**Kick-off: six-axis robot arm hanging from an overhead track**

Machine shops want one robot to serve several machines while the floor stays free for people and trucks. We will offer a six-axis arm that hangs from a track and travels along it. Plan for 40 installations a year.

**Performance**
- Payload 20 kg, its centre up to 120 mm ahead of the tool flange and 100 mm off its axis
- Reach 1,813 mm to the wrist centre, over a full turn
- Main axes at least 150°/s, wrist axes at least 380°/s
- At least 2.0 m of usable travel at 1.3 m/s or more
- Repeatability ±0.2 mm at the tool flange

**Site**
- The roof carries nothing. There is a concrete wall at one end, and a concrete floor.
- No support may stand within 3.6 m of the wall. Fixed structure stays at least 2.1 m above the floor there.
- The installation fits a bay 5.2 m long, 1.4 m wide and 3.7 m high, not counting the arm's sweep.
- Total mass at most 2,200 kg
- Coolant mist and chips, two shifts; the arm is to be IP 65

**Interfaces**
- Tool flange to ISO 9409-1-50-7-M6
- 400 V three-phase; air at 6 bar for the tool; the control cabinet is a separate project

**Safety**
- ISO 10218-1. Nothing may drop or run on when power fails. Overtravel of the three main arm axes must be caught at full speed with rated load, even if the drive does not brake.

**Cost**
- Works cost below €90,000 per installation

**Shop and suppliers**
- We cut, bend, weld, turn, mill, grind and cut gears, on tables up to about 2 m. Outside suppliers offer castings, forgings, extrusions, mouldings, printed parts, heat treatment, coatings, electronics and catalogue drives.

# The design

**What the load does to the structure**

1. **Stretched arm.** I budget 28 kg for the link arm, 45 kg for the elbow group, 20 kg for the wrist and 20 kg of payload. About the shoulder that is (28×0.39 + 45×0.78 + 20×1.43 + 20×1.94)×9.81 ≈ 1,110 N m. About the waist axis it is about 1.3 kN m. With a 250 kg arm and a 200 kg carriage, 470 kg moves along the track.

**Wall, column and two beams**

2. **One column, not two.** The roof is excluded, so one end bolts to the wall and the other stands on a column. A second column adds about 550 kg to an estimated 1,900 kg and breaks the mass limit. The foot starts 4,020 mm from the wall.

3. **Two beams, 640 mm apart.** The 1.3 kN m becomes a pair of 2 kN forces. Rails 100 mm apart on a single beam would see 13 kN. The arm's base also rises between the beams: its face is at 2,580 mm, above their undersides at 2,385 mm.

4. **Tube plus H section.** One beam can carry 4.3 kN at mid-span. A 150×200×8 tube alone sags about 1 mm over 4.1 m. A 165 mm high H section of three flats below it raises I from 30 to 120 million mm⁴, and the sag falls to about 0.25 mm.

5. **Straight rails without a large mill.** The 4.5 m frame exceeds our tables, and sending it out for milling works against the cost aim. Rails and rack therefore sit on 5 mm of filled epoxy, cast on 20 mm bars under a levelled master. The left rail and the rack lie against cast shoulders; the right rail is set from the left.

**Travel**

6. **Rack drive.** A 12 N m motor, a 10:1 gearbox and a 48 mm pinion radius give 2,500 N before losses, 2,300 N rated. That is 4.9 m/s² on 470 kg. From 1.5 m/s the carriage stops in 0.23 m (0.10 m at the 5,500 N peak), so the limit switches act 250 mm before the buffers. The motor stands upright; its top at 3,243 mm fits the bay, and no angle gearbox is needed.

7. **Guides.** Four size 35 blocks stand 276 mm apart along the track. With the arm stretched along the track, the static load reaches 470×9.81/4 + 1,285/(2×0.276) ≈ 3.5 kN a block; at a slant it is about 3.7 kN.

**Six axes: what they need and what they have**

8. **Motors behind the elbow.** Three 3.5 kg wrist motors at the wrist would add 10.5×9.81×1.15 ≈ 118 N m at the shoulder, which passes its 1,200 N m. They sit at the rear of the arm housing and drive three concentric shafts.

| Axis | Need | Rated |
|---|---|---|
| Waist | acceleration only | 1,100 N m, 200°/s, limited to 175°/s |
| Shoulder | 1,110 N m | 1,200 N m, 175°/s |
| Elbow | about 350 N m | 620 N m, 190°/s |
| Roll, bend | 20×9.81×0.29 ≈ 57 N m, plus the frame | 90 and 85 N m, 430°/s |
| Flange | 20×9.81×0.10 ≈ 20 N m | 33 N m, 630°/s |

9. **Reducers.** Cycloidal reducers carry axes 1 to 5 on their own main bearings; the waist's is rated at 3,900 N m against 1.3 kN m static. A strain wave reducer is short enough for the flange. The waist reducer is hollow, for the cables.

10. **Materials.** Base, column and link arm are ductile iron, for stiffness in a small section. A kilogram costs about 8 N m at the shoulder if it sits at the elbow, and 14 N m in the wrist, so arm housing, wrist housing and swing frame are A356. At 40 a year all are sand castings: patterns are affordable, die-casting tools are not. That asks for draft, machining stock and cores that can be supported.

**Catching a runaway axis**

11. **Waist.** The stops stand 374° apart, which a fixed finger cannot pass. A finger on the column pushes a cam on a loose hoop, and the cam swings 12.5° each way to a buffer.

12. **Honeycomb, not rubber.** A block that folds at even force takes the most energy in a short stroke. At the waist 18 MPa × 44 × 36 mm = 28.5 kN, and over 49 mm that is 1,397 J. The shoulder's buffers take 912 J in 18 mm. Each is used once.

**Cables that turn with the arm**

13. An energy chain beside the left beam feeds two plugs at the base. Inside, a 1,120 mm loop spreads 187° of waist twist to 167° a metre. The harness passes the waist in a tube of 62 mm bore and follows the link arm in conduit. Two 6 mm hoses carry the air. Every motor has a brake that closes without current.

**Making**

- Frame and carriage: S235 plate cut by laser; flats, angles and tubes sawn; welded and painted. The carriage's block seats and mounting face are milled after welding. The column's plates (2,485 mm) and the rack (2,940 mm) exceed our tables and must be split.
- Castings: seats bored in as few settings as possible.
- Shafts: 42CrMo4, turned, with key seats milled; most are ground. Pinions: 16MnCr5, hobbed and case-hardened.
- Bought: motors, reducers, gearbox, rails, mitre gears, belts, bearings, seals, buffers, chain and connectors.

**Assembly and service**

1. Anchor the column, shift the track frame into line with the jack blocks and bolt it to column and wall; cast the beds.
2. Fit rails, rack, tray and buffers, then carriage and track drive; set the pinion's mesh with the push screw, and add the energy chain.
3. Join base, waist reducer and column; add shoulder and link arm.
4. Build the wrist on the bench, shim its mitre gears, then fit it to the arm housing, and screw that to the link arm.
5. Lay the arm's harness, which the mounting plate will shut in; lift the arm onto two dowels and tighten four M20 screws.
6. Plug in the cables from the chain, fill the oil, master the axes.

The connector plate draws out with its leads. Ports give access to the belts and coupling screws.

**Check against the brief**

- Payload 20 kg: not shown. On budgeted weights the shoulder keeps only about 7% of its static torque, and the harness takes some of that; the parts must be weighed, and the link arm lightened if nothing is left.
- Reach: met, 160 + 780 + √(860² + 150²) = 1,813 mm. Full turn at that reach: met near mid-track only (±185°), with the tool pointing down; toward either end the wall or the column is in the way.
- Speeds: wrist met, 430°/s at its slowest axis against 380°/s. Main axes not shown: they are rated at 175°/s or more against 150°/s, but with the arm stretched the shoulder needs 1,110×3.05 ≈ 3.4 kW at full speed, and 2.9 kW before losses at 150°/s, from a 3 kW motor, so for moments only. Its heating must be worked out, or a larger motor fitted, and then tested.
- Travel: met, 2,700 − 2×250 = 2,200 mm at 1.5 m/s, against 2,000 mm at 1.3 m/s.
- Repeatability: to be tested. Gear backlash alone can give 0.10 mm at the waist and 0.19 mm at the shoulder when the load reverses; the reducers' lost motion has yet to be added.
- Site: met in size. Clear floor 4,020 mm (3,600 asked), headroom 2,385 mm (2,100); 4,670 mm long (5,200), 1,253 mm wide (1,400), 3,243 mm to the motor's top (3,700). The anchors aren't in the model yet and must be sized.
- Mass: about 1,900 kg estimated; to be weighed.
- IP 65: to be tested, for the arm only. Rails and rack lie open to chips and need covers. Life at two shifts: to be calculated for guides, reducers and belts, and to be tested.
- Tool flange and 400 V: met, with seven M6 on a 50 mm circle, a 63 mm register and 400 V motors. Air for the tool: missed. It reaches only two outlets beside the elbow; the model has no hoses from there to the tool. Before release, their way along the forearm, their slack for the three wrist axes and how far these can then turn have to be worked out.
- Power failure: brakes on all seven axes; holding and stopping to be tested. ISO 10218-1: to be assessed together with the control cabinet.
- Overtravel: to be tested. At its rated 200°/s the waist would bring up to 1,380 J against 1,397 J, too little to spare when honeycomb's crush strength can scatter by some 10%. I therefore hold the waist to 175°/s by a safety-rated limit, which the control cabinet has to provide; that leaves 1,380×(175/200)² ≈ 1,057 J and costs some cycle time. How far a runaway overshoots that limit before its power is cut must still be checked: at 190°/s it brings 1,380×(190/200)² ≈ 1,245 J, and a block 10% weak takes only 1,257 J. For shoulder and elbow the energy isn't shown: point masses alone bring ½×148×3.05² ≈ 690 J to the shoulder's 912 J, and rotors and gears come on top; both sums must be completed. An elbow crash also destroys conduit holders, which must be moved clear.
- Cost: not costed; this must be done before release, against €90,000. Resin beds, sand castings, catalogue drives and the single column serve it.

Also open: the arm can reach beams and column, so the controller needs work zones, still to be set up. The roll reducer's bearing may see 900 N m in an emergency stop against 700 N m rated, and relies on its short-time rating, which the maker has to confirm.



design.py (build123d, millimetres) builds the pieces and their assembly, and ends with product, the parts list, where each made piece names the folder of its shop programs. Its other words: bodies: what moves as one, the first standing still; joins: how the copies of a body hold; joints: a tree, each at 0 in the pose drawn; stops: copies that meet at the end of a range; loops: pins that close a linkage; couples: gears, screws, belts and cables; followers: pushed along until they touch; order: each copy with the way it comes from, and how far; show: about six seconds of the product at work; stands: false if it is held, hung or bolted down; mounted: what a wall, door or bench holds; pushed: stays until it is moved on; yearly: how many are made in a year; spec: the ratings, loads, sizes and flows of such a product; drives: what moves each axis; tools: tool points with their payload; harnesses: wires and cables with their ends, holds and runs, cut to length; tolerances: datums, sizes and fits that matter, by piece. Part 1 of 5:

FILE: design.py
"""Six-axis arm of 20 kg payload and 1,813 mm reach, hanging from a carriage on a twin-beam overhead track."""

import functools
import math
from contextlib import contextmanager
from dataclasses import dataclass, replace

from build123d import *


# Each link is drawn as on an upright arm: x forward, y toward the motors, z away from the base face.
BASE_Z = 2580
A2_X, A2_Z, LINK_L, A4_Z, FOREARM_L, FLANGE_X = 160, 520, 780, 150, 860, 153
POSE = {"a1": 2.5, "a2": -136.5, "a3": 137.8, "a4": 0, "a5": 90, "a6": 0}
# Within these ranges the arm can reach the beams and the column; the controller's work zones keep it off them.
LIMITS = {"a1": (-185, 185), "a2": (-185, 65), "a3": (-138, 175), "a4": (-350, 350), "a5": (-130, 130), "a6": (-350, 350)}
OVERRUN = {"a1": 2, "a2": 2, "a3": 1}  # so far beyond the controller's limits an axis meets its buffers
ENDS = {axis: (low - OVERRUN.get(axis, 0), high + OVERRUN.get(axis, 0)) for axis, (low, high) in LIMITS.items()}
MASTERED_AT = {"a1": 22, "a2": -60, "a3": 75}  # the wrist's axes at 0
DRAFT, LEAD_IN, PLAY = 1.5, 0.6, 0.04
EDGE_BREAK = 0.3  # the open cut edges of the large plates are chamfered by so much on both sides; a general note, as on a drawing
SEAL_LEAD = (0.9, 30)
X, Y, Z = Vector(1, 0, 0), Vector(0, 1, 0), Vector(0, 0, 1)
ON_FLOOR = (Align.CENTER, Align.CENTER, Align.MIN)

# Metric screws: pitch, clearance hole, head, key, counterbore.
METRIC = {3: (0.5, 3.4, 5.5, 2.5, 6.5), 4: (0.7, 4.5, 7, 3, 8), 5: (0.8, 5.5, 8.5, 4, 10), 6: (1, 6.6, 10, 5, 11), 8: (1.25, 9, 13, 6, 14),
          10: (1.5, 11, 16, 8, 18), 12: (1.75, 13.5, 18, 10, 20), 16: (2, 17.5, 24, 14, 26), 20: (2.5, 22, 30, 17, 40)}


def facing(way, at=(0, 0, 0), x=None):
    """The plane through a point that looks a given way."""
    return Plane(at, x_dir=x or (Y if abs(way.X) > 0.9 else X), z_dir=way)


def ring(plane, pcd, count, first=0.0, at=0.0):
    """Points evenly spaced on a circle, at a height over a plane."""
    return [plane.from_local_coords((*polar(pcd / 2, first + 360 * k / count), at)) for k in range(count)]


def polar(r, degrees):
    return r * math.cos(math.radians(degrees)), r * math.sin(math.radians(degrees))


@dataclass
class Holes:
    """Like holes whose mouths look one way. kind: drill, tap, ream or bore; head: a counterbore's diameter and depth; cone: the depth of the drill's point."""
    spots: list
    way: Vector
    d: float
    depth: float
    kind: str = "drill"
    through: bool = False
    head: tuple = (0, 0)
    fine: float = 0
    lead: tuple = (LEAD_IN, 45)
    cone: float = 0

    def __post_init__(self):
        self.spots = [Vector(p) for p in self.spots]

    @property
    def pitch(self):
        return self.fine or METRIC[self.d][0]

    def seats(self):
        """Where the heads of screws bear."""
        return [Location(facing(self.way, p - self.way * self.head[1])) for p in self.spots]

    def threads(self, male=False):
        return [{"male": male, "d": self.d, "pitch": self.pitch, "from": p, "to": p - self.way * self.depth} for p in self.spots]


def tapped(spots, way, size, depth, through=False, fine=0):
    return Holes(spots, way, size, depth, "tap", through, fine=fine)


def clearance(spots, way, size, depth, sunk=0):
    return Holes(spots, way, METRIC[size][1], depth, "drill", True, (METRIC[size][4], sunk) if sunk else (0, 0))


def bore(at, way, d, depth, through=False):
    return Holes([at], way, d, depth, "bore", through)


def seal_bore(at, way, d, depth, through=False):
    return Holes([at], way, d, depth, "bore", through, lead=SEAL_LEAD)


def zero_hole(at, way, through=0):
    return Holes([at], way, 4, through or 5, "ream", bool(through), cone=0 if through else 1.2)


def oil_port(at, way, wall, plug="oil", cone=0):
    """The thread for a taper plug, and the hole that goes on through the wall."""
    thread = tapped([at], way, TAPER_PLUGS[plug][0], 12, fine=TAPER_PLUGS[plug][1])
    return Holes([at], way, thread.d - thread.pitch, wall, through=not cone, cone=cone), thread


def radial(plane, r, degrees, at):
    """A point on a cylinder about a plane's normal, and the way out there."""
    return plane.from_local_coords((*polar(r, degrees), at)), plane.from_local_coords(polar(1, degrees)) - plane.origin


def outline(points):
    """A closed sketch through corners (u, v) or rounded corners (u, v, radius)."""
    with BuildSketch() as sketch:
        corners = [p[:2] for p in points]
        clockwise = sum(a[0] * b[1] - b[0] * a[1] for a, b in zip(corners, corners[1:] + corners[:1])) < 0
        Polygon(*(corners[::-1] if clockwise else corners), align=None)
        for p in points:
            if len(p) > 2:
                fillet(sketch.vertices().sort_by_distance((p[0], p[1], 0))[0], p[2])
    return sketch.sketch


def loft_section(points):
    """As outline, but its corners are cubic curves, which loft smoothly."""
    at = [Vector(p[:2]) for p in points]
    ends = []
    with BuildSketch() as sketch:
        with BuildLine():
            for k, (corner, p) in enumerate(zip(at, points)):
                back, on = (at[k - 1] - corner).normalized(), (at[(k + 1) % len(at)] - corner).normalized()
                reach = p[2] / math.tan(math.radians(back.get_angle(on) / 2)) if len(p) > 2 else 0
                ends.append((corner + back * reach, corner + on * reach))
                if reach:
                    Bezier(ends[-1][0], corner + back * 0.45 * reach, corner + on * 0.45 * reach, ends[-1][1])
            for (_, start), (end, _) in zip(ends, ends[1:] + ends[:1]):
                Line(start, end)
        make_face()
    return sketch.sketch


def two_circles(r0, r1, apart):
    """A sketch drawn taut round a circle at the origin and another along x."""
    lean = math.degrees(math.acos((r0 - r1) / apart))
    (ax, ay), (bx, by) = polar(r0, lean), polar(r1, lean)
    with BuildSketch() as sketch:
        with BuildLine():
            ThreePointArc((ax, ay), (-r0, 0), (ax, -ay))
            Line((ax, -ay), (apart + bx, -by))
            ThreePointArc((apart + bx, -by), (apart + r1, 0), (apart + bx, by))
            Line((apart + bx, by), (ax, ay))
        make_face()
    return sketch.sketch


def taut(circles):
    """A sketch drawn taut round circles (x, y, radius), given counter-clockwise."""
    pairs = list(zip(circles, circles[1:] + circles[:1]))
    outward = [math.degrees(math.atan2(b[1] - a[1], b[0] - a[0]) - math.acos((a[2] - b[2]) / math.dist(a[:2], b[:2]))) for a, b in pairs]
    on = lambda circle, degrees: Vector(circle[:2]) + Vector(polar(circle[2], degrees))
    with BuildSketch() as sketch:
        with BuildLine():
            for k, (a, b) in enumerate(pairs):
                start, end = outward[k - 1], outward[k]
                ThreePointArc(on(a, start), on(a, start + (end - start) % 360 / 2), on(a, end))
                Line(on(a, end), on(b, end))
        make_face()
    return sketch.sketch


def oblong(u0, u1, v0, v1, r=0):
    return outline([(u, v, r) if r else (u, v) for u, v in ((u0, v0), (u1, v0), (u1, v1), (u0, v1))])


def both_sides(points):
    """Corners of one half, and their mirror images across u."""
    return [(u, s * v, *radius) for s in (1, -1) for u, v, *radius in points[::s]]


def swung(points, degrees, centre=(0, 0)):
    """Corners turned about the origin, and then moved to a centre."""
    c, s = polar(1, degrees)
    return [(centre[0] + u * c - v * s, centre[1] + u * s + v * c, *radius) for u, v, *radius in points]


def turned(profile, on=Plane.XY, mode=Mode.ADD):
    """Revolves corners (radius, height) about the normal of a plane."""
    section = Plane(on.origin, x_dir=on.x_dir, z_dir=-on.y_dir)
    return revolve(section * outline(profile), Axis(on.origin, on.z_dir), mode=mode)


def tube(inside, outside, z0, z1, on=Plane.XY, mode=Mode.ADD):
    return turned([(inside / 2, z0), (outside / 2, z0), (outside / 2, z1), (inside / 2, z1)], on, mode)


def raised(sketch, z0, z1, on=Plane.XY, taper=0, mode=Mode.ADD):
    """Extrudes a sketch from one height over a plane to another."""
    return extrude(on.offset(z0) * sketch, abs(z1 - z0), dir=on.z_dir * math.copysign(1, z1 - z0), taper=taper, mode=mode)


def cutter(h):
    """The room that one hole takes, below z = 0."""
    r, over = h.d / 2, 0.5
    end = -h.depth - over * h.through
    if h.head[0]:
        mouth = [(h.head[0] / 2, over), (h.head[0] / 2, -h.head[1]), (r, -h.head[1])]
    elif h.kind in ("bore", "ream"):
        width, angle = h.lead
        mouth = [(r + width, over), (r + width, 0), (r, -width / math.tan(math.radians(angle)))]
    else:
        mouth = [(r, over)]
    floor = [(r, end), (0, end - h.cone)]
    if h.kind == "tap" and not h.through:
        core, deeper = (h.d - h.pitch) / 2, end - 3 * h.pitch
        floor = [(r, end), (core, end), (core, deeper), (0, deeper)]
    with BuildPart() as part:
        turned([(0, over), *mouth, *floor])
    return part.part


def drill(*groups):
    add([room.moved(Location(facing(h.way, p))) for h, room in zip(groups, map(cutter, groups)) for p in h.spots], mode=Mode.SUBTRACT)


SIDE_MILL = 20


def side_faces(lines, up):
    """Takes away what an end mill sweeps with its tip on each line."""
    for start, end in lines:
        with BuildSketch(mode=Mode.PRIVATE) as slot:
            SlotCenterToCenter((end - start).length, SIDE_MILL)
        raised(slot.sketch, 0, 3 * SIDE_MILL, Plane((start + end) / 2, x_dir=end - start, z_dir=up), mode=Mode.SUBTRACT)


def edges_at(part, axis, value):
    """The edges that lie wholly in one plane square to an axis."""
    return [e for e in part.edges() if all(abs((e @ t).dot(axis) - value) < 1e-3 for t in (0, 0.3, 0.7, 1))]


def plate(sketch, thickness, *holes):
    with BuildPart() as part:
        raised(sketch, 0, thickness)
        drill(*holes)
    return part.part


def spur_teeth(module, teeth, backlash):
    """The outline of an involute gear of 20 degrees, with a tooth on +x."""
    pitch = module * teeth / 2
    base, tip, root = pitch * math.cos(math.radians(20)), pitch + module, pitch - 1.25 * module
    involute = lambda r: math.degrees(math.sqrt(max(r / base, 1) ** 2 - 1) - math.acos(min(base / r, 1)))
    half = lambda r: 90 / teeth - math.degrees(backlash / 2 / pitch) + involute(pitch) - involute(r)
    low = max(base, root)
    with BuildSketch() as sketch:
        with BuildLine():
            edges = []
            for k in range(teeth):
                at = lambda r, side, k=k: polar(r, 360 * k / teeth + side * half(r))
                for side in (-1, 1):
                    edges.append(Edge.make_three_point_arc(at(low, side), at(pitch, side), at(tip, side)))
                    if low > root:
                        edges.append(Edge.make_line(at(root, side), at(low, side)))
                edges += [Edge.make_line(at(tip, -1), at(tip, 1)), Edge.make_line(at(root, 1), at(root, -1, k + 1))]
            add(edges)
        make_face()
    return sketch.sketch


# ---------------------------------------------------------------- Standard parts

@functools.cache
def make_cap_screw(size, length):
    _, _, head, key, _ = METRIC[size]
    with BuildPart() as part:
        turned([(0, -length), (size / 2, -length), (size / 2, 0), (head / 2, 0), (head / 2, 0.9 * size), (head / 2 - 0.1 * size, size), (0, size)])
        with BuildSketch(Plane.XY.offset(size)):
            RegularPolygon(key / 2, 6, major_radius=False)
        extrude(amount=-0.55 * size, mode=Mode.SUBTRACT)
    return part.part


def make_set_screw(size, length):
    with BuildPart() as part:
        turned([(0, -length), (0.38 * size, -length), (size / 2, 0.12 * size - length), (size / 2, 0), (0, 0)])
        with BuildSketch():
            RegularPolygon(size / 4, 6, major_radius=False)
        extrude(amount=-0.4 * length, mode=Mode.SUBTRACT)
    return part.part


def make_nut(size, flats, height):
    with BuildPart() as part:
        with BuildSketch():
            RegularPolygon(flats / 2, 6, major_radius=False)
            Circle(size / 2, mode=Mode.SUBTRACT)
        extrude(amount=height)
    return part.part


def make_ring(inside, outside, height):
    with BuildPart() as part:
        tube(inside, outside, 0, height)
    return part.part


def make_dowel(d, length):
    with BuildPart() as part:
        Cylinder(d / 2, length, align=ON_FLOOR)
        chamfer(part.edges().filter_by(GeomType.CIRCLE), d / 12)
    return part.part


KEY_W, KEY_L, KEY_SEAT, KEY_ROOM = 3, 10, 1.8, 0.2  # parallel key DIN 6885 A 3 x 3 x 10, in every hub of the wrist's drives


def key_on(d):
    """The key's width, and how far its top stands from the axis of a shaft."""
    return KEY_W, d / 2 - KEY_SEAT + KEY_W


def make_key():
    with BuildPart() as part:
        with BuildSketch(Plane.YZ):
            SlotOverall(KEY_L, KEY_W, rotation=90)
        extrude(amount=KEY_W)
    return part.part


def key_place(d, z):
    return Pos(d / 2 - KEY_SEAT, 0, z)


def keyway(key, z0, z1):
    width, top = key
    raised(oblong(0, top + KEY_ROOM, -width / 2, width / 2), z0, z1, mode=Mode.SUBTRACT)


CIRCLIP = (23.9, 1.2, 1.3)  # DIN 471 for a shaft of 25: the groove's diameter, the clip's thickness, the groove's width
BORE_CIRCLIP, CIRCLIP_W = (31.4, 1.2, 1.3), 3  # DIN 472 for a bore of 30, likewise


def make_circlip(inside, thickness, gap):
    with BuildPart() as part:
        with BuildSketch():
            Circle(inside / 2 + CIRCLIP_W)
            Circle(inside / 2, mode=Mode.SUBTRACT)
            Rectangle(inside, gap, align=(Align.MIN, Align.CENTER), mode=Mode.SUBTRACT)
        extrude(amount=thickness)
    return part.part


PLUG_THREAD, PLUG_PITCH = 12, 1.5
TAPER_PLUGS = {"oil": (8, 1, 8), "waist": (12, 1.5, 10), "belt": (16, 1.5, 10)}  # DIN 906: thread, pitch, length


def make_oil_plug():
    with BuildPart() as part:
        turned([(0, -10), (PLUG_THREAD / 2, -10), (PLUG_THREAD / 2, 0), (8.5, 0), (8.5, 3), (0, 3)])
        with BuildSketch(Plane.XY.offset(3)):
            RegularPolygon(3, 6, major_radius=False)
        extrude(amount=-6, mode=Mode.SUBTRACT)
    return part.part


def make_breather():
    d, _, length = TAPER_PLUGS["waist"]
    with BuildPart() as part:
        turned([(0, -length), (d / 2 - 1, -length), (d / 2, 1 - length), (d / 2, 9), (7, 9), (7, 16, 2), (0, 16)])
        with BuildSketch(Plane.XY.offset(2)):
            RegularPolygon(7, 6, major_radius=False)
        extrude(amount=5)
    return part.part


PAD_D, PAD_H, PAD_MPA, PAD_STUD = 30, 18, 40, (8, 10)  # stop buffers of axis 3, of honeycomb and used once


def make_stop_buffer():
    with BuildPart() as part:
        turned([(0, 2), (PAD_D / 2, 2), (PAD_D / 2, PAD_H, 3), (0, PAD_H)])
    return part.part


def make_buffer_stud():
    with BuildPart() as part:
        turned([(0, -PAD_STUD[1]), (PAD_STUD[0] / 2, -PAD_STUD[1]), (PAD_STUD[0] / 2, 0), (PAD_D / 2, 0), (PAD_D / 2, 2), (0, 2)])
    return part.part


ANGLE_T, ANGLE_TAB = 3, (24, 20)


@dataclass(frozen=True)
class CrashBuffer:
    """A block of honeycomb, used once, that folds at an even force. Its steel angle bears on z = 0; the angle's tab, on +y, takes one screw."""
    name: str
    w: float
    h: float
    block: float
    mpa: float
    stroke: float  # how far it can fold before it is solid, or the links meet

    @property
    def length(self):
        return ANGLE_T + self.block

    @property
    def newtons(self):
        return self.mpa * self.w * self.h

    @property
    def joules(self):
        return self.newtons * self.stroke / 1000

    def screw(self):
        return clearance([(0, self.h / 2, -11)], Y, 6, ANGLE_T)

    def taps(self, seats):
        return tapped([seat.from_local_coords(self.screw().spots[0] - Y * ANGLE_T) for seat in seats], seats[0].y_dir, 6, 11)


A1_BUFFER, A2_BUFFER = CrashBuffer("Waist crash buffer", 44, 36, 70, mpa=18, stroke=49), CrashBuffer("Shoulder crash buffer", 36, 44, 50, mpa=32, stroke=18)


def make_crash_buffer(b):
    with BuildPart() as part:
        raised(oblong(-b.w / 2, b.w / 2, -b.h / 2, b.h / 2, 3), 0, b.length)
        fillet(edges_at(part, Z, b.length), 2)
        raised(oblong(-ANGLE_TAB[0] / 2, ANGLE_TAB[0] / 2, b.h / 2 - ANGLE_T, b.h / 2), 0, -ANGLE_TAB[1])
        drill(b.screw())
    return part.part


def make_eye_bolt():
    with BuildPart() as part:
        turned([(0, -17), (5, -17), (5, 0), (12.5, 0), (12.5, 3), (7, 8), (0, 8)])
        with Locations((0, 0, 22.5)):
            Torus(17.5, 5, rotation=(90, 0, 0))
    return part.part


BEARINGS = {"6005": (25, 47, 12), "6200": (10, 30, 9), "6305": (25, 62, 17), "6700": (10, 15, 4), "6800": (10, 19, 5), "6805": (25, 37, 7), "6810": (50, 65, 7), "6900": (10, 22, 6), "6907": (35, 55, 10)}
SEATS = {number: (d - (0.02 if d > 30 else 0.01), width) for number, (_, d, width) in BEARINGS.items()}  # a light press on the outer rings
FLOAT = 1
LOOSE_SEATS = {number: (d + 0.02, width + FLOAT) for number, (_, d, width) in BEARINGS.items()}  # the outer ring of a floating bearing slides, and has room to
NEEDLE_BUSH, NEEDLE_PRESS = (12, 16, 10), 0.02  # HK 1210; its seat starts at the low limit of 16 N6


def make_bearing_ring(number, outer):
    inside, outside, width = BEARINGS[number]
    race = inside + 0.32 * (outside - inside)
    return make_ring(race + 0.1, outside, width) if outer else make_ring(inside, race, width)


RADIAL_RING, FACE_RING = (2, 1.5, 2.7), (3, 2.4, 4)  # O-rings: cord, and the groove's depth and width; they are squeezed by 25% and 20%
RING_STRETCH = 1.02  # a ring in a shaft's groove is bought so much smaller than the groove's root
BONDED_SEAL = (6.1, 10, 1)  # under the heads of the screws that stand in the roll reducer's oil


def make_o_ring(inside, cord):
    with BuildPart() as part:
        Torus((inside + cord) / 2, cord / 2)
    return part.part


def make_lip_seal(shaft, outside, width):
    with BuildPart() as part:
        r, rim = shaft / 2, outside / 2
        t = min((rim - r) / 4, 2)
        turned([(r + t / 2, 0), (rim, 0), (rim, width), (rim - t, width), (rim - t, t), (r + 1.5 * t, t), (r + t, width - 1), (r, width - 1), (r, width - 2)])
    return part.part


# ---------------------------------------------------------------- Servo motors

@dataclass(frozen=True)
class Plug:
    """An M23 or M17 round plug."""
    name: str
    poles: int
    thread: int
    d: float
    length: float


POWER_PLUG, SMALL_POWER_PLUG, SMALL_PLUG = Plug("M23 plug", 6, 23, 28, 58), Plug("M17 power plug", 6, 17, 22, 52), Plug("M17 plug", 8, 17, 21, 50)
DATA_PLUG = replace(POWER_PLUG, name="M23 signal plug", poles=12)  # it has no earth contact, and mates with no motor's socket
PLUG_GRIP, SOCKET_OUT = 8, 18


@dataclass(frozen=True)
class Motor:
    """The flange face lies at z = 0, the shaft points to +z, and two angled sockets stand on +x."""
    name: str
    rating: str
    side: float
    length: float
    cap: tuple
    spigot: float
    spigot_l: float
    pcd: float
    screw: int
    hole: float
    flange: float
    shaft: tuple
    key: tuple
    rotor: tuple
    power: Plug
    grams: int
    slide: float = 0  # slots in the flange let it slide so far each way along one diagonal, to tension a belt

    def screw_spots(self, plane, at=0.0):
        return ring(plane, self.pcd, 4, 45, at)

    def screws(self):
        return Holes(self.screw_spots(Plane.XY, -self.flange), -Z, self.hole, self.flange, through=True)

    def seat(self, plane):
        """The bore for the spigot, with room for an O-ring on its floor."""
        return bore(plane.origin, -plane.z_dir, self.spigot, self.spigot_l + FACE_RING[1])

    def sockets(self):
        """The plug and the middle of the mouth of the power socket, then of the resolver socket."""
        out, apart = self.side / 2 + SOCKET_OUT, self.power.d / 2 + 4
        return [(self.power, Vector(out, apart, 46 - self.length)), (SMALL_PLUG, Vector(out, -apart, 50 - self.length))]


LARGE = Motor("Large motor", "3 kW 400 V 12 N m 7.5 A, with shaft seal, 24 V brake 18 N m", 126, 222, (46, 14), 110, 3.5, 130, 8, 9, 12, (24, 50), (8, 15), (70, 95), POWER_PLUG, 13000)
MEDIUM = Motor("Elbow motor", "1.7 kW 400 V 6.5 N m 4.5 A, with shaft seal, 24 V brake 9 N m", 108, 172, (90, 46), 95, 3, 115, 8, 9, 12, (19, 40), (6, 12), (58, 80), POWER_PLUG, 7500)
SMALL = Motor("Wrist motor", "0.75 kW 400 V 1.6 N m 1.9 A 6000 rpm, with slotted flange, 24 V brake 2 N m", 72, 150, (62, 25), 60, 2.5, 75, 5, 5.8, 8, (14, 30), (5, 9), (36, 65), SMALL_POWER_PLUG, 3500, 1.25)
SHIELD, WINDING, BRAKE_L = 18, 12, 24  # inside a motor: end shield, winding head and brake
MOTOR_SEAMS, REAR_SHIELD = (0.55, 0.81, 0.95), 0.93  # shares of a motor's length
ELBOW_EARTH = tapped([(MEDIUM.side / 2, -24, -MEDIUM.flange)], X, 5, 7)


def motor_room(m):
    """The bore of a motor's housing, and where the stator ends in it."""
    return m.pcd - METRIC[m.screw][4] - 8, -SHIELD - m.rotor[1] - 2 * WINDING


def make_motor_housing(m):
    half, corner, (room, _) = m.side / 2, m.side / 12, motor_room(m)
    with BuildPart() as part:
        with BuildSketch():
            chamfer(Rectangle(m.side, m.side).vertices(), corner)
        extrude(amount=-m.length)
        chamfer(edges_at(part, Z, -m.length), corner / 2)
        head_room = METRIC[m.screw][4] + 2 * m.slide
        groove = (m.pcd * math.sqrt(0.5) - head_room) / 2
        for quarter in range(4):
            raised(Rot(0, 0, 90 * quarter) * oblong(groove, m.side, groove, m.side, head_room / 2), -m.flange, -REAR_SHIELD * m.length, mode=Mode.SUBTRACT)
        if m is LARGE:
            with BuildSketch(Plane.XY.offset(-REAR_SHIELD * m.length)):  # heads of the tie screws
                with GridLocations(m.side - 11, 2 * groove + 9, 2, 2):
                    Circle(3.5)
                    RegularPolygon(1.5, 6, major_radius=False, mode=Mode.SUBTRACT)
            extrude(amount=6)
        for seam in MOTOR_SEAMS:
            raised(oblong(-m.side, m.side, -m.side, m.side) - oblong(0.5 - half, half - 0.5, 0.5 - half, half - 0.5), -seam * m.length, -seam * m.length - 1, mode=Mode.SUBTRACT)
        turned([(0, -m.length), (m.cap[0] / 2, -m.length), (m.cap[0] / 2 - 1, -m.length - m.cap[1], m.cap[1] / 9), (0, -m.length - m.cap[1])])
        turned([(0, 0), ((m.spigot - PLAY) / 2, 0), ((m.spigot - PLAY) / 2, m.spigot_l - 0.5), (m.spigot / 2 - 0.5, m.spigot_l), (0, m.spigot_l)])
        for plug, mouth in m.sockets():
            raised(oblong(half - 2, mouth.X + plug.d / 2, mouth.Y - plug.d / 2, mouth.Y + plug.d / 2, 6), mouth.Z - 38, mouth.Z - PLUG_GRIP)
            tube(0, plug.thread, -PLUG_GRIP, 0, facing(Z, mouth))
        tube(0, room, -SHIELD, 8 - m.length, mode=Mode.SUBTRACT)
        tube(0, m.cap[0] - 10, 8 - m.length, 4 - m.length - m.cap[1], mode=Mode.SUBTRACT)
        tube(0, m.shaft[0] + 1.1, m.spigot_l, -SHIELD, mode=Mode.SUBTRACT)
        tube(0, 2 * m.shaft[0] + 4, -6, -SHIELD, mode=Mode.SUBTRACT)
        drill(replace(m.screws(), spots=m.screw_spots(Plane.XY, -m.length), depth=m.length, head=(head_room - 0.4, m.length - m.flange)))
        if m is LARGE:
            drill(Holes([(-half, 26, -m.flange / 2)], -X, 5, 8))  # for an earth screw
        if m is MEDIUM:
            drill(ELBOW_EARTH)
        if m.slide:
            with BuildSketch():
                with Locations(*m.screw_spots(Plane.XY)):
                    SlotCenterToCenter(2 * m.slide, m.hole, rotation=45)
            extrude(amount=-m.flange, mode=Mode.SUBTRACT)
    return part.part


def make_motor_cap(m):
    """The bright cap over the shaft's rear end."""
    rear = -m.length - m.cap[1]
    with BuildPart() as part:
        turned([(0, rear), (m.cap[0] / 2 - 3, rear), (m.cap[0] / 2 - 3, rear - 5, 2), (0, rear - 5)])
    return part.part


def make_motor_stator(m):
    room, end = motor_room(m)
    gap, top = m.rotor[0] / 2 + 0.6, -SHIELD - WINDING
    with BuildPart() as part:
        tube(2 * gap, room, top, top - m.rotor[1])
        turned([(gap + 1.5, -SHIELD - 2, 2), (room / 2 - 3, -SHIELD - 2, 2), (room / 2 - 3, end + 2, 2), (gap + 1.5, end + 2, 2)])
    return part.part


def make_motor_rotor(m):
    (d, length), (key_w, key_top) = m.shaft, m.key
    with BuildPart() as part:
        turned([(0, length), (d / 2 - 1, length), (d / 2, length - 1), (d / 2, 0), (d / 2 + 0.5, 0), (d / 2 + 0.5, 6 - m.length - m.cap[1]), (0, 6 - m.length - m.cap[1])])
        tube(0, m.rotor[0], -SHIELD - WINDING, -SHIELD - WINDING - m.rotor[1])
        raised(oblong(0, key_top, -key_w / 2, key_w / 2), 6, 0.7 * length)
    return part.part


def make_motor_bearing(m):
    return make_ring(m.shaft[0] + 1.06, 2 * m.shaft[0] + 4, 10)


def make_motor_brake(m):
    """The brake's magnet body is also the rear end shield."""
    room, end = motor_room(m)
    with BuildPart() as part:
        tube(m.shaft[0] + 2, room, end, end - BRAKE_L)
        tube(0, 2 * m.shaft[0] + 4, end, end - 10, mode=Mode.SUBTRACT)
        tube(m.shaft[0] + 2, room - 10, end - BRAKE_L, end - BRAKE_L - 8)
    return part.part


def make_motor_resolver(m):
    with BuildPart() as part:
        tube(m.shaft[0] + 2, m.cap[0] - 10, 4 - m.length - m.cap[1], 20 - m.length - m.cap[1])
    return part.part


def make_plug(plug):
    r = plug.d / 2
    with BuildPart() as part:
        turned([(plug.thread / 2, -PLUG_GRIP + 1), (r, -PLUG_GRIP + 1), (r, 12), (r - 1.5, 13), (r - 1.5, plug.length - 14), (r - 0.5, plug.length - 13),
                (r - 0.5, plug.length - 3), (r - 3, plug.length), (0, plug.length), (0, 0), (plug.thread / 2, 0)])
    return part.part


# ---------------------------------------------------------------- Reducers

@dataclass(frozen=True)
class Reducer:
    """The case's mounting face lies at z = 0, its spigot below, the output face above. Screw circles: count, diameter, size."""
    name: str
    rating: str
    ratio: int
    d: float
    case: float
    spigot: tuple
    out: tuple
    case_ring: tuple
    out_ring: tuple
    shaft: float
    hollow: float
    throw: float
    grams: int

    def case_spots(self, plane, at=0.0):
        spots = ring(plane, self.case_ring[1], self.case_ring[0], 0, at)
        return spots[:9] + spots[10:] if self is R1 else spots  # the waist pinion takes the place of one screw

    def out_spots(self, plane, at=0.0):
        return ring(plane, self.out_ring[1], self.out_ring[0], 180 / self.out_ring[0], at)

    def case_screws(self):
        return clearance(self.case_spots(Plane.XY, self.case), Z, self.case_ring[2], self.case)

    def out_screws(self):
        if self is R4:
            return clearance(self.out_spots(Plane.XY, -self.spigot[1]), -Z, self.out_ring[2], self.spigot[1] + self.out[1])
        return tapped(self.out_spots(Plane.XY, self.out[1]), Z, self.out_ring[2], 2 * self.out_ring[2])

    @property
    def race(self):
        """Outside, bore and width of the two main bearings."""
        return self.spigot[0] - 10, self.spigot[0] - 10 - 2 * round(self.d / 30), round(self.d / 16)

    @property
    def groove(self):
        """Root diameter and level of the groove for the O-ring on the spigot."""
        return round(self.spigot[0] - 2 * RADIAL_RING[1]), -self.spigot[1] / 2

    @property
    def gears(self):
        """From where to where the gearing lies between the carrier's two plates."""
        low = self.race[2] - self.spigot[1] + 1
        return low, low + 2 * round(self.d / 22) + 3

    @property
    def pins(self):
        """Radius of the pin circle, and of one pin."""
        circle = self.race[0] / 2 - 3
        return circle, min(round(1.9 * circle / (self.ratio + 1), 1), 4)

    @property
    def posts(self):
        """Circle and diameter of the eight posts that join the carrier's plates."""
        return self.out_ring[1] if self is R4 else (self.shaft + self.race[1]) / 2 + 4, round(self.d / 12)


# The discs of the roll and bend reducers and the flexspline of the flange reducer are left out
# Only the cases of axes 2, 3, 5 and 6 lie in the open
R1 = Reducer("Waist reducer", "hollow cycloidal reducer 35:1, 1100 N m, with main bearings for 3900 N m", 35, 250, 45, (210, 22), (200, 60), (16, 232, 10), (12, 156, 12), 90, 71, 2, 21000)
R2 = Reducer("Shoulder reducer", "cycloidal reducer 121:1, 1250 N m, with main bearings for 3400 N m", 121, 222, 48, (186, 22), (176, 64), (16, 204, 10), (12, 138, 12), 44, 0, 0.45, 14500)
R3 = Reducer("Elbow reducer", "cycloidal reducer 119:1, 620 N m, with main bearings for 1700 N m", 119, 168, 44, (140, 16), (128, 58), (16, 155, 6), (12, 98, 10), 36, 0, 0.35, 7400)
# The roll reducer's bearing sees 440 N m in normal moves and 900 N m in an emergency stop, for which such reducers bear twice their rating
R4 = Reducer("Roll reducer", "hollow cycloidal reducer 51:1, 110 N m, with crossed roller bearing for 700 N m", 51, 130, 32, (110, 16), (100, 47), (12, 120, 5), (8, 76, 6), 48, 28, 0, 3900)
R5 = Reducer("Bend reducer", "cycloidal reducer 51:1, 90 N m, with crossed roller bearing for 400 N m", 51, 120, 35, (96, 10), (92, 41), (16, 109, 5), (12, 68, 6), 30, 0, 0, 2900)
R6 = Reducer("Flange reducer", "strain wave reducer size 20, 50:1, 33 N m, with crossed roller bearing", 50, 90, 23, (70, 6), (64, 26), (16, 81, 4), (8, 46, 4), 16, 0, 0, 980)
A1_MODULE, A1_TEETH, A1_GEAR = 2, (27, 90), (-25, -40)  # pinion and centre gear ahead of the waist reducer
A2_MODULE, A2_TEETH, A2_GEAR, A2_NECK = 1.25, (18, 18), (-26, -51), 19  # spur pair that sets the shoulder motor off the axis
A1_CENTRES, A2_CENTRES = A1_MODULE * sum(A1_TEETH) / 2, A2_MODULE * sum(A2_TEETH) / 2
# Backlash off the teeth of each gear: seats and spigots can take 0.08 of a pair's, and the rest is for run-out and hardening
A1_BACKLASH, A2_BACKLASH = 0.08, 0.07  # the pinions are hobbed, not ground
DECK_RING = 128  # bore of the O-ring in the waist reducer's output face, inside its screws
INPUT_SHORT = 8  # an input ends so far behind the output face
TUBE4_D, TUBE5_D, SHAFT_D = 35, 25, 10  # the three shafts that lie one inside the other in the forearm
COLLAR_L, TUBE4_IN, R4_NOSE = 24, 32, (38, 6)  # the roll reducer's input: a collar behind, and in front the track of its seal
LIP_GRIP = 1.2  # so much smaller than its track is that seal's free lip
R4_SET = tapped([(R4.shaft / 2, 0, -R4.spigot[1] - 6)], X, 5, (R4.shaft - TUBE4_D) / 2, True)


def make_reducer_case(r):
    (low, high), seat, pilot = r.gears, r.race[0] / 2, (r.spigot[0] - PLAY) / 2
    with BuildPart() as part:
        turned([(seat, -r.spigot[1]), (pilot - 1, -r.spigot[1]), (pilot, 1 - r.spigot[1]), (pilot, 0), (r.d / 2 - 0.6, 0), (r.d / 2, 0.6),
                (r.d / 2, r.case - 1), (r.d / 2 - 1, r.case), (seat, r.case)])
        with BuildSketch(Plane.XY.offset(low)):
            Circle(seat + 1)
            Circle(r.pins[0], mode=Mode.SUBTRACT)
            if r.throw:
                with PolarLocations(r.pins[0], r.ratio + 1):
                    Circle(r.pins[1])
        extrude(amount=high - low)
        tube(r.groove[0], r.spigot[0], -RADIAL_RING[2] / 2, RADIAL_RING[2] / 2, Plane.XY.offset(r.groove[1]), Mode.SUBTRACT)
        drill(r.case_screws())
    return part.part


def make_reducer_carrier(r):
    (low, high), journal, hole, pilot = r.gears, r.race[1] / 2 - 0.03, r.shaft / 2 + 0.05, (r.out[0] - PLAY) / 2
    with BuildPart() as part:
        tube(2 * hole, 2 * journal, -r.spigot[1], low)
        turned([(hole, high), (journal, high), (journal, r.case + 0.5), (pilot, r.case + 0.5), (pilot, r.out[1] - 0.6), (pilot - 0.6, r.out[1]), (hole, r.out[1])])
        with BuildSketch(Plane.XY.offset(low)):
            with PolarLocations(r.posts[0] / 2, 8, 22.5):
                Circle(r.posts[1] / 2)
        extrude(amount=high - low)
        if not r.hollow:
            tube(0, r.shaft + 2, r.out[1] - 7, r.out[1] - 4)
        if r is R1:
            outside = DECK_RING + 2 * FACE_RING[0]
            tube(outside - 2 * FACE_RING[2], outside, r.out[1] - FACE_RING[1], r.out[1], mode=Mode.SUBTRACT)
        drill(r.out_screws())
    return part.part


def make_reducer_bearing(r):
    return make_ring(r.race[1], r.race[0], r.race[2])


def make_reducer_seal(r):
    return make_lip_seal(r.race[1], r.race[0], 4 if r is R6 else 6)


def disc_levels(r):
    """The underside of each cycloid disc, the side of its eccentric, and its thickness."""
    low, high = r.gears
    thick = (high - low - 3) / 2
    return [(low + 1, 1, thick), (low + 2 + thick, -1, thick)]


def make_cycloid_disc(r):
    circle, pin = r.pins
    count, steps = r.ratio + 1, 8

    def flank(t):
        along = Vector(-circle * math.sin(t) + r.throw * count * math.sin(count * t), circle * math.cos(t) - r.throw * count * math.cos(count * t)).normalized()
        centre = Vector(circle * math.cos(t) - r.throw * math.cos(count * t), circle * math.sin(t) - r.throw * math.sin(count * t))
        return centre + Z.cross(along) * (pin + 0.15)

    with BuildPart() as part:
        with BuildSketch():
            with BuildLine():
                shares = (0, 0.06, 0.15, 0.3, 0.5, 0.7, 0.85, 0.94, 1)
                add([Edge.make_spline([flank(math.tau * (k + s) / r.ratio) for s in shares]) for k in range(r.ratio)])
            make_face()
            Circle(r.shaft / 2 + 6.05, mode=Mode.SUBTRACT)
            with PolarLocations(r.posts[0] / 2, steps, 22.5):
                Circle(r.posts[1] / 2 + r.throw + 0.1, mode=Mode.SUBTRACT)
        extrude(amount=disc_levels(r)[0][2])
    return part.part


def make_reducer_input(r):
    """The eccentric shaft or wave generator, with the end that its axis needs."""
    back, front = -r.spigot[1], r.out[1] - INPUT_SHORT
    with BuildPart() as part:
        tube(0, r.shaft, back, front)
        tube(0, r.shaft + 6, r.gears[0] + 0.1, r.gears[1] - 0.1)
        for level, side, thick in disc_levels(r):
            tube(0, r.shaft + 12, level, level + thick, facing(Z, (side * r.throw, 0, 0)))
        if r is R1:
            tube(0, r.shaft, back, A1_GEAR[0])
            raised(spur_teeth(A1_MODULE, A1_TEETH[1], A1_BACKLASH), *A1_GEAR)
        elif r is R2:
            tube(0, A2_NECK, back, A2_GEAR[0])
            raised(spur_teeth(A2_MODULE, A2_TEETH[1], A2_BACKLASH), *A2_GEAR)
        elif r is R3:
            motor_face = HUB_Y[0] - MOTOR3_Y
            tube(0, r.shaft, back, motor_face + 4)
            tube(0, MEDIUM.shaft[0], motor_face, motor_face + MEDIUM.shaft[1] + 1, mode=Mode.SUBTRACT)
            raised(oblong(0, MEDIUM.key[1] + 0.3, -MEDIUM.key[0] / 2, MEDIUM.key[0] / 2), motor_face, motor_face + MEDIUM.shaft[1], mode=Mode.SUBTRACT)
        elif r is R4:
            tube(0, r.shaft, back, back - COLLAR_L)
            tube(0, TUBE4_D, back - COLLAR_L, back - COLLAR_L + TUBE4_IN, mode=Mode.SUBTRACT)
            tube(R4_NOSE[0], r.shaft, front - R4_NOSE[1], front, mode=Mode.SUBTRACT)
            keyway(key_on(TUBE4_D), back - COLLAR_L, back)
            drill(R4_SET)
        else:
            gear, apex = (BIG_MITRE, -BARREL_Y[1]) if r is R5 else (SMALL_MITRE, CROSS_X - HEAD_X)
            tube(0, r.shaft, back, apex + gear.back)
            tube(0, gear.bore, apex + gear.back, apex + gear.seat)
            add(key_place(gear.bore, apex + gear.screw_z) * make_key())
        if r.hollow:
            tube(0, r.hollow, -100, 100, mode=Mode.SUBTRACT)
    return part.part


# ---------------------------------------------------------------- Mitre gears, pulleys and belts

@dataclass(frozen=True)
class Mitre:
    """The cone's apex is the origin, and the hub lies along +z; seat: where its shaft ends; back: the shoulder behind its shims; nose: their diameter."""
    module: float
    teeth: int
    face: float
    bore: float
    hub: float
    nose: float
    seat: float
    back: float

    @property
    def screw_z(self):
        return self.back - 6

    def set_screw(self):
        return tapped([(self.hub / 2, 0, self.screw_z)], X, 3, (self.hub - self.bore) / 2, True)


BIG_MITRE, SMALL_MITRE = Mitre(1.5, 28, 7, TUBE5_D, 34, 31, 25, 38), Mitre(1.25, 20, 5, SHAFT_D, 18, 12.6, 10, 25)
SHIM_T = 1  # behind each gear lies a pack of shim rings, made up from 0.4 to 1.6 in steps of 0.05 until backlash and tooth contact are right


def make_mitre_gear(g):
    cone = g.module * g.teeth / math.sqrt(2)
    inner = 1 - g.face / cone
    on_back = lambda height, f=1.0: (f * (cone + height) / math.sqrt(2), f * (cone - height) / math.sqrt(2))
    tip, root = g.module, -1.25 * g.module
    heel, toe, hole = on_back(root - 0.6), on_back(root - 0.6, inner), min(g.bore, 21) / 2
    gap = [(root, 0.42), (-0.6 * g.module, 0.66), (0, 0.85), (0.5 * g.module, 1.07), (1.2 * g.module, 1.46)]  # height over the pitch cone, half width in modules
    with BuildPart() as part:
        turned([(hole, toe[1]), toe, on_back(tip, inner), on_back(tip), heel, (g.hub / 2, heel[1]), (g.hub / 2, g.back - SHIM_T), (hole, g.back - SHIM_T)])
        tube(0, g.bore, g.seat - SHIM_T, g.back, mode=Mode.SUBTRACT)
        corners = [Vector(on_back(h)[0], side * w * g.module, on_back(h)[1]) for side in (1, -1) for h, w in gap[::side]]
        room = Solid.make_loft([Wire.make_polygon([p * f for p in corners]) for f in (inner - 0.05, 1.05)], ruled=True)
        add([room.rotate(Axis.Z, 360 * (k + 0.5) / g.teeth) for k in range(g.teeth)], mode=Mode.SUBTRACT)
        keyway(key_on(g.bore), 0, g.back)
        drill(g.set_screw())
    return part.part


def make_shim_pack(g):
    """Its slot passes the key, so that the pack is changed with the key in place."""
    with BuildPart() as part:
        tube(g.bore + 0.1, g.nose, g.back - SHIM_T, g.back)
        keyway((KEY_W + KEY_ROOM, key_on(g.bore)[1]), 0, g.back)
    return part.part


BELT_PITCH, BELT_W, BELT_BACK, PULLEY_W, PULLEY_RIM, GROOVE_W, GROOVE_DEEP = 5, 9, 1.7, 12, 1.5, 3.2, 2.1


def pulley_radius(teeth):
    return round(teeth * BELT_PITCH / math.tau - 0.57, 2)


@dataclass(frozen=True)
class Pulley:
    """From z = 0: a short nose, the hub, a flange, the teeth."""
    teeth: int
    bore: float
    nose: float
    hub: float
    hub_l: float
    screw_z: float = 5

    @property
    def r(self):
        return pulley_radius(self.teeth)

    @property
    def length(self):
        return self.hub_l + PULLEY_RIM + PULLEY_W

    @property
    def key(self):
        return SMALL.key if self.bore == SMALL.shaft[0] else key_on(self.bore)

    def set_screw(self):
        return tapped([(self.hub / 2, 0, self.screw_z)], X, 4, (self.hub - self.bore) / 2, True)

    def outside(self):
        top = self.hub_l + PULLEY_RIM
        return [(self.nose / 2, 0), (self.nose / 2, 1), (self.hub / 2, 1), (self.hub / 2, self.hub_l), (self.r + 2.5, self.hub_l), (self.r + 2.5, top), (self.r, top), (self.r, self.length)]

    def inside(self):
        return [(self.bore / 2 + 0.5, 0), (self.bore / 2, 0.5), (self.bore / 2, self.length)]


A4_PULLEY, A5_PULLEY = Pulley(32, TUBE4_D, 41, 46, 12, 8), Pulley(32, TUBE5_D, 32, 36, 9)
A4_DRIVER, A5_DRIVER, A6_PULLEY = Pulley(22, SHAFT_D, 15, 22, 9), Pulley(22, 14, 22, 28, 7.5, 4.5), Pulley(20, SHAFT_D, SMALL_MITRE.nose, 21, 9)
REAR_CENTRES, REAR_ANGLE = 84.6, 27  # for belts of 305 mm
IDLER_TEETH, IDLER_HUB, IDLER_THROW, IDLER_LIFT = 16, 14, 2, 5.5  # the wrist belt's idler turns on an eccentric hub


def tooth_gaps(teeth, top):
    with BuildPart() as part:
        with BuildSketch(Plane.XY.offset(top)):
            with PolarLocations(pulley_radius(teeth) - GROOVE_DEEP + GROOVE_W, teeth):
                SlotOverall(2 * GROOVE_W, GROOVE_W)
        extrude(amount=-PULLEY_W)
    return part.part


def make_pulley(p, second_flange=False):
    with BuildPart() as part:
        turned(p.outside() + p.inside()[::-1])
        add(tooth_gaps(p.teeth, p.length), mode=Mode.SUBTRACT)
        if second_flange:
            tube(p.bore, 2 * p.r + 5, p.length, p.length + PULLEY_RIM)
            tube(p.bore, p.nose, p.length, p.length + PULLEY_RIM + 1)
        keyway(p.key, 0, p.length + PULLEY_RIM + 1)
        drill(p.set_screw())
    return part.part


def make_idler_wheel():
    with BuildPart() as part:
        tube(IDLER_HUB + 0.1, 2 * pulley_radius(IDLER_TEETH), IDLER_LIFT, IDLER_LIFT + PULLEY_W)
        add(tooth_gaps(IDLER_TEETH, IDLER_LIFT + PULLEY_W), mode=Mode.SUBTRACT)
    return part.part


IDLER_H = IDLER_LIFT + PULLEY_W + 3.5
IDLER_HOLE = clearance([(IDLER_THROW, 0, IDLER_H)], Z, 5, IDLER_H)


def make_idler_hub():
    with BuildPart() as part:
        tube(0, IDLER_HUB + 2, 0, IDLER_LIFT - 0.1)
        tube(0, IDLER_HUB, 0, IDLER_H)
        with BuildSketch(Plane.XY.offset(IDLER_H)):
            RegularPolygon(8, 6, major_radius=False)
        extrude(amount=IDLER_LIFT + PULLEY_W + 0.1 - IDLER_H)
        drill(IDLER_HOLE)
    return part.part


def make_belt(*wheels):
    """The back of a belt round wheels (x, y, teeth); its teeth lie in their grooves"""
    round_all = lambda over: taut([(x, y, pulley_radius(teeth) + over) for x, y, teeth in wheels])
    with BuildPart() as part:
        raised(round_all(BELT_BACK) - round_all(0.02), -BELT_W / 2, BELT_W / 2)
    return part.part


# ---------------------------------------------------------------- Base frame

FOOT, FOOT_T, FOOT_BOLTS = 372, 22, 316
DRUM_R, DRUM_H, BAND_Z, BAND_R, BAND_T = 185, 278, 254, 180, 8
A1_FACE_Z = 262  # the waist reducer's case bears on the column here
DECK_Z = (180, A1_FACE_Z - R1.out[1])
BOX_X, BOX_W, BOX_H, WINDOW = -240, 200, 176, (-80, 80, 32, 154, 12)  # connector box
A1_PLANE = facing(-Z, (0, 0, A1_FACE_Z))
CABLE_TUBE_D, TUBE_SEAL = 68, (85, 8)
FOOT_SPOTS = [(a * FOOT_BOLTS / 2, b * FOOT_BOLTS / 2) for a in (-1, 1) for b in (-1, 1)]
PIN_SPOTS = [(165, 115), (-165, -115)]
FOOT_HOLES = clearance([(x, y, FOOT_T) for x, y in FOOT_SPOTS], Z, 20, FOOT_T, 1)
FOOT_PINS = Holes([(x, y, 0) for x, y in PIN_SPOTS], -Z, 12, 12, "ream")
DECK_HOLES = clearance(R1.out_spots(Plane.XY, DECK_Z[0]), -Z, 12, DECK_Z[1] - DECK_Z[0], 1)
DECK_PILOT = bore((0, 0, DECK_Z[1] + 4), Z, R1.out[0], 4)
DECK_RECESS = Holes([(0, 0, DECK_Z[1])], Z, 122, 1.5)  # leads from the reducer's middle to the vent

# As the robot hangs, this gallery lies above the waist reducer. Oil is pumped in at the drain until it shows here; then 0.08 l is let out for it to swell into, and a breather valve shuts the port
VENT_ANGLE, VENT_R, VENT_Z = 240, 55, 190
DECK_VENT = Holes([(*polar(VENT_R, VENT_ANGLE), DECK_Z[1] - DECK_RECESS.depth)], Z, 8, DECK_Z[1] - DECK_RECESS.depth - VENT_Z, cone=2.4)
LEVEL_PORT = oil_port(*radial(Plane.XY, DRUM_R - 2, VENT_ANGLE, VENT_Z), DRUM_R - 4 - VENT_R, "waist", cone=3.1)
DECK_SEAL = bore((0, 0, DECK_Z[1] - DECK_RECESS.depth), Z, *TUBE_SEAL)
BOX_SPOTS = [(y, z) for y in (-88, 0, 88) for z in (20, 93, 165) if (y, z) != (0, 93)]
BOX_TAPS = tapped([(BOX_X, y, z) for y, z in BOX_SPOTS], -X, 5, 10)
FOOT_RING = 362  # an O-ring shuts the base's room against the mounting plate
FOOT_GROOVE = (FOOT_RING + 2 * FACE_RING[0] - 2 * FACE_RING[2], FOOT_RING + 2 * FACE_RING[0])
BASE_EARTH = replace(tapped([(DRUM_R + 4, 0, 22)], X, 5, 9), head=(14, 2))  # its washer bears on a spot face
EARTH_BACKING = (172, 28)  # a pad inside the wall keeps that thread blind: its face and its diameter
DECK_EARTH = replace(tapped([(-118, -62, DECK_Z[0])], -Z, 5, 8), head=(14, 1))
BASE_ROOM = [(0, -1), (176, -1), (173, DECK_Z[0], 8), (0, DECK_Z[0])]
# The cable loop turns freely in two guides, and glides on a wear strip where it leans on the wall
CABLE_GUIDES = [facing(-Z, (*polar(126, turn), DECK_Z[0]), Vector(*polar(1, turn))) for turn in (45, -15)]
LINER_T, LINER_Z, LINER_ANGLES = 1, (12, 162), (-150, -30)
HOLDER_H, HOLDER_W, HOLDER_SPAN, CONDUIT_D = 28, 26, 64, 35
GUIDE_TAPS = tapped([guide.from_local_coords((s * HOLDER_SPAN / 2, 0)) for guide in CABLE_GUIDES for s in (-1, 1)], -Z, 5, 8)
BASE_WELL = [(0, DECK_Z[0] - 1), (38, DECK_Z[0] - 1), (38, DECK_Z[1] + 4), (106, DECK_Z[1] + 4), (108, 194, 4), (172, 194, 8), (171, DRUM_H + 1), (0, DRUM_H + 1)]
FINGER_X, FINGER_T, CAM_T = (128, 208, 228), 20, 20
# The stop band's cam trails between two cast lugs, each with a crash buffer; a ledge carries the band there against the cam's tilt
BAND_SWING = round(ENDS["a1"][1] - 180 + 2 * math.degrees(math.atan(FINGER_T / 2 / FINGER_X[1])), 1)
BAND_PAD_R, BAND_PAD_Z, BAND_LUG_T, BAND_LUG_FOOT, LEDGE_R, LUG_WEB_Z = 214, 234, 22, 160, 188, (195, 209)
BAND_LUG_FACE, BAND_LUG_TOP, BAND_LUG_R = CAM_T / 2 + A1_BUFFER.length, BAND_PAD_Z + A1_BUFFER.h / 2 - ANGLE_T, BAND_PAD_R + A1_BUFFER.w / 2
BAND_LUGS = [(Plane.XY.rotated((0, 0, 180 + side * BAND_SWING)), side) for side in (-1, 1)]
BAND_LUG = [(130, 0), (BAND_LUG_R + 1, 0, 2), (BAND_LUG_R + 1, 8, 4), (BAND_LUG_R - 9, BAND_LUG_T, 4), (130, BAND_LUG_T)]  # radius, and way behind its face
BAND_WEB = [(130, 10), (130, -BAND_LUG_FACE), (LEDGE_R - 2, -BAND_LUG_FACE), (BAND_LUG_R - 2, 2)]
BAND_SEATS = [Plane(lug.from_local_coords((BAND_PAD_R, side * BAND_LUG_FACE, BAND_PAD_Z)), x_dir=side * lug.x_dir, z_dir=-side * lug.y_dir) for lug, side in BAND_LUGS]
BAND_TAPS = A1_BUFFER.taps(BAND_SEATS)
ZERO1_R, ZERO1_ANGLE = 197, 200
BASE_ZERO = zero_hole((*polar(ZERO1_R, ZERO1_ANGLE + MASTERED_AT["a1"]), BAND_LUG_TOP), Z)


@functools.cache
def base_skin():
    with BuildPart() as part:
        raised(oblong(-FOOT / 2 - 2, FOOT / 2 + 2, -FOOT / 2 - 2, FOOT / 2 + 2, 24), 0, FOOT_T, taper=2 * DRAFT)
        turned([(0, 1), (DRUM_R + 1.4, 1), (DRUM_R - 3, BAND_Z), (BAND_R, BAND_Z), (BAND_R, DRUM_H), (0, DRUM_H)])
        raised(oblong(BOX_X - 20, -120, -BOX_W / 2 - 2, BOX_W / 2 + 2), 0, BOX_H, taper=1)
        raised(oblong(BOX_X - 30, BOX_X, -BOX_W, BOX_W), -1, BOX_H + 1, mode=Mode.SUBTRACT)
        for lug, side in BAND_LUGS:
            for corners, levels in ((BAND_LUG, (BAND_LUG_FOOT, BAND_LUG_TOP)), (BAND_WEB, LUG_WEB_Z)):
                raised(outline([(r, side * (BAND_LUG_FACE + w), *radius) for r, w, *radius in corners]), *levels, lug)
        with BuildSketch(Plane.XY.offset(BAND_Z)):
            Circle(LEDGE_R)
            add(oblong(BOX_X, -138, -FOOT, FOOT), mode=Mode.INTERSECT)
        extrude(amount=BAND_LUG_FOOT - BAND_Z)
        for p in FOOT_HOLES.spots[:2]:  # way for the spot-facer and the socket
            tube(0, FOOT_HOLES.head[0] + 3, 1, DRUM_H, facing(Z, p), Mode.SUBTRACT)
        raised(oblong(170, DRUM_R + 4.4, -18, 18, 5), 0, 42, taper=1)
    return part.part


def base_rooms():
    with BuildPart() as part:
        turned(BASE_ROOM)
        turned(BASE_WELL)
        raised(Rot(0, 0, VENT_ANGLE) * oblong(100, DRUM_R, -12, 12), DECK_Z[0], DECK_Z[1], mode=Mode.SUBTRACT)  # rib round the gallery
        tube(0, EARTH_BACKING[1], EARTH_BACKING[0], DRUM_R, facing(X, Z * BASE_EARTH.spots[0].Z), Mode.SUBTRACT)
        raised(oblong(*WINDOW), BOX_X - 30, -120, Plane.YZ)
    return part.part


def make_base_frame():
    with BuildPart() as part:
        add(base_skin())
        add(base_rooms(), mode=Mode.SUBTRACT)
        tube(*FOOT_GROOVE, 0, FACE_RING[1], mode=Mode.SUBTRACT)
        drill(FOOT_HOLES, FOOT_PINS, DECK_PILOT, DECK_RECESS, DECK_SEAL, DECK_VENT, *LEVEL_PORT, DECK_HOLES, BOX_TAPS, BASE_EARTH, DECK_EARTH, GUIDE_TAPS, BASE_ZERO, BAND_TAPS)
    return part.part


def make_cable_liner():
    (r0, z0), (r1, z1, _) = BASE_ROOM[1:3]
    wall = [(r0 + (r1 - r0) * (z - z0) / (z1 - z0), z) for z in LINER_Z]
    with BuildPart() as part:
        revolve(Plane.XZ.rotated((0, 0, LINER_ANGLES[0])) * outline([*wall, *((r - LINER_T, z) for r, z in wall[::-1])]), Axis.Z, LINER_ANGLES[1] - LINER_ANGLES[0])
    return part.part


# ---------------------------------------------------------------- Rotating column

DISC_Z, DISC_R, DOME_Z, LUG_R = 281, 191, 350, 204
GATE_FLAT = 2.5  # so deep the gate of a casting is milled off
SHOULDER_R, SHOULDER_Y, MOTOR2_Y, MOTOR1_Z, MOTOR1_ANGLE = 122, (-52, 28), 88, 428, 157.5
A2_PLANE = facing(-Y, (A2_X, SHOULDER_Y[0], A2_Z))
MOTOR1 = facing(-Z, (*polar(A1_CENTRES, MOTOR1_ANGLE), MOTOR1_Z), Y)
MOTOR2 = facing(-Y, (A2_X, MOTOR2_Y, A2_Z - A2_CENTRES), -X)
FINGER_Z, TANG_X = (321, 356), 146
LUG_T = 22
LUG_FACE = LUG_T / 2 + PAD_H
# Two horns carry the crash buffers that the link arm's striker meets
STRIKER_R, STRIKER_Y, STRIKER_FACES = 134, -80, (2, -38)
HORN_SIZES = ((52, 40), (40, 30))  # width and length; the rear horn overhangs the neck's edge, and is the stouter
HORN_Y, HORN_SPAN = (-8, STRIKER_Y - A2_BUFFER.h / 2 + ANGLE_T), (STRIKER_R - A2_BUFFER.w / 2, STRIKER_R + A2_BUFFER.w / 2)
HORN_SEATS = [Plane(Pos(A2_X, 0, A2_Z) * Rot(0, end, 0) * Location(Plane((STRIKER_R, STRIKER_Y, face + side * A2_BUFFER.length), x_dir=side * X, z_dir=-side * Z)))
              for side, end, face in zip((1, -1), ENDS["a2"], STRIKER_FACES)]
HORN_TAPS = A2_BUFFER.taps(HORN_SEATS)
FIN_ZERO = (-126, -12)
COLUMN_ZEROS = [zero_hole((*polar(ZERO1_R, ZERO1_ANGLE), DISC_Z), -Z, 23), *(zero_hole((x, HORN_Y[1], z), -Y) for x, z in swung([FIN_ZERO], -MASTERED_AT["a2"], (A2_X, A2_Z)))]
BRACKET_Z, BRACKET_SPOTS = 328, [(74, -140), (38, -144)]
EYE_AT = (206, -12, 642)
BUTTRESS = [(312, 30, 112, 8, 106, 30), (352, 36, 102, 12, 94, 24), (378, 40, 99, 14, 80, 20), (398, 44, 99, 14, 52, 14), (432, 56, 82, 10, 25, 6)]  # z, x from and to, y from and to, corner
DISC = [(0, A1_FACE_Z), (128, A1_FACE_Z), (130, 298, 5), (174, 293, 5), (177, DISC_Z), (DISC_R, DISC_Z), (DISC_R - 1, 307, 5), (126, 318, 14), (108, DOME_Z, 14), (0, DOME_Z)]
GEAR_ROOM = [(0, A1_FACE_Z - 1), (100, A1_FACE_Z - 1), (100, 322, 10), (92, 338, 6), (46, 338, 4), (44, 322), (30, 322), (30, DOME_Z + 4), (0, DOME_Z + 4)]
TOWER_ROOM = [(0, -1), (51, -1), (51, 100, 10), (33, 116), (33, MOTOR1_Z - 284), (0, MOTOR1_Z - 284)]
SHOULDER_ROOM = [(0, 1), (89, 1), (89, -32), (106, -40, 5), (106, -66, 8), (0, -66)]
# Neck and buttress are cored out from the shoulder's room; as the robot hangs, this is the cushion of air over its oil
NECK_ROOM, NECK_ROOM_Y = [(66, 352, 8), (112, 352, 8), (116, 379, 8), (152, 379, 8), (170, 440), (100, 480), (60, 452, 10)], (-36, -6)  # x, z
BUTTRESS_ROOM, BUTTRESS_ROOM_X = [(-24, 354), (70, 354, 5), (64, 369, 6), (40, 386, 10), (11, 418, 10), (11, 470), (-24, 470)], (62, 88)  # y, z
SHOULDER_RING = [(0, 0), (122, 0), (114, -32, 5), (0, -32)]  # stays whole round the reducer's blind threads
A1_SEAT = seal_bore((0, 0, A1_FACE_Z), -Z, R1.spigot[0], R1.spigot[1] + 1)
A1_TAPS = tapped(R1.case_spots(A1_PLANE), -Z, 10, 18)
TUBE_SEAT = bore((0, 0, 322), -Z, CABLE_TUBE_D + 2, 31, True)
TUBE_TOP = TUBE_SEAT.spots[0].Z + TUBE_SEAT.depth
MOTOR1_SEAT, MOTOR2_SEAT = LARGE.seat(MOTOR1), LARGE.seat(MOTOR2)
MOTOR1_TAPS, MOTOR2_TAPS = tapped(LARGE.screw_spots(MOTOR1), Z, 8, 16), tapped(LARGE.screw_spots(MOTOR2), Y, 8, 16)
PINION_SEAT = bore(MOTOR2.origin - Y * 62, Y, LOOSE_SEATS["6907"][0], 12, True)  # in the web that carries the shoulder pinion, bored in line with the motor's seat
NEEDLE_SEAT = Holes([MOTOR1.origin - Z * TOWER_ROOM[-1][1]], Z, NEEDLE_BUSH[1] - NEEDLE_PRESS, NEEDLE_BUSH[2] + 2, "ream")  # the same for the tip of the waist pinion
A2_SEAT = seal_bore(A2_PLANE.origin, -Y, R2.spigot[0], R2.spigot[1] + 1)
A2_TAPS = tapped(R2.case_spots(A2_PLANE), -Y, 10, 20)
# The stop finger's tang is let into the column, which takes the blow; one screw keeps it there
FINGER_SEAT = (-FINGER_T / 2, FINGER_T / 2 + 0.2, FINGER_Z[0] - 9, FINGER_Z[1] + 9, 8.5)
FINGER_SCREW = clearance([(TANG_X, SHOULDER_Y[0], sum(FINGER_Z) / 2)], -Y, 8, -SHOULDER_Y[0] - FINGER_T / 2, 10)
BRACKET_TAPS = tapped([(x, y, BRACKET_Z) for x, y in BRACKET_SPOTS], Z, 8, 14)
EYE_TAP = tapped([EYE_AT], Z, 10, 20)
SHOULDER_OIL = tapped([(A2_X + x, 52, A2_Z + z) for x, z in (polar(94, -38), polar(90, 62))], Y, PLUG_THREAD, 40, True, PLUG_PITCH)
TOWER_HALF = 66
WAIST_DRAIN = oil_port(MOTOR1.origin - X * (TOWER_HALF - 2.3) - Z * 16, -X, 15, "waist")  # at the lowest point of the bath as the robot hangs
COLUMN_TIE = tapped([(0, 84, 378)], Z, 5, 10)
COLUMN_EARTHS = replace(tapped([(x, 116, DOME_Z) for x in (-30, -9, 12)], Z, 5, 9), head=(14, 2))
RIM_LUG = [(180, 24), (189, 22), (192, 15, 6), (LUG_R, 13, 5)]  # half of a lug on the disc's rim, blended into it
RIM_PAD = [(180, 52), (184.5, 48), (LUG_R - 11, 38, 8), (LUG_R - 6, 14, 40)]
NECK_FOOT = [(304, 16), (314, 7), (323, 2), (331, -1)]  # the blend from the disc to the neck's sides: z, and how far it stands out


def shoulder_outline():
    front = Vector(A2_X, A2_Z) + Vector(*polar(SHOULDER_R, -66))
    with BuildSketch() as sketch:
        with BuildLine():
            crown = ThreePointArc((A2_X - SHOULDER_R, A2_Z), (A2_X, A2_Z + SHOULDER_R), front)
            throat = TangentArc(front, (178, 306), tangent=crown % 1)
            nape = TangentArc(crown @ 0, (56, 306), tangent=(0, -1))
            Line(throat @ 1, nape @ 1)
        make_face()
    return sketch.sketch
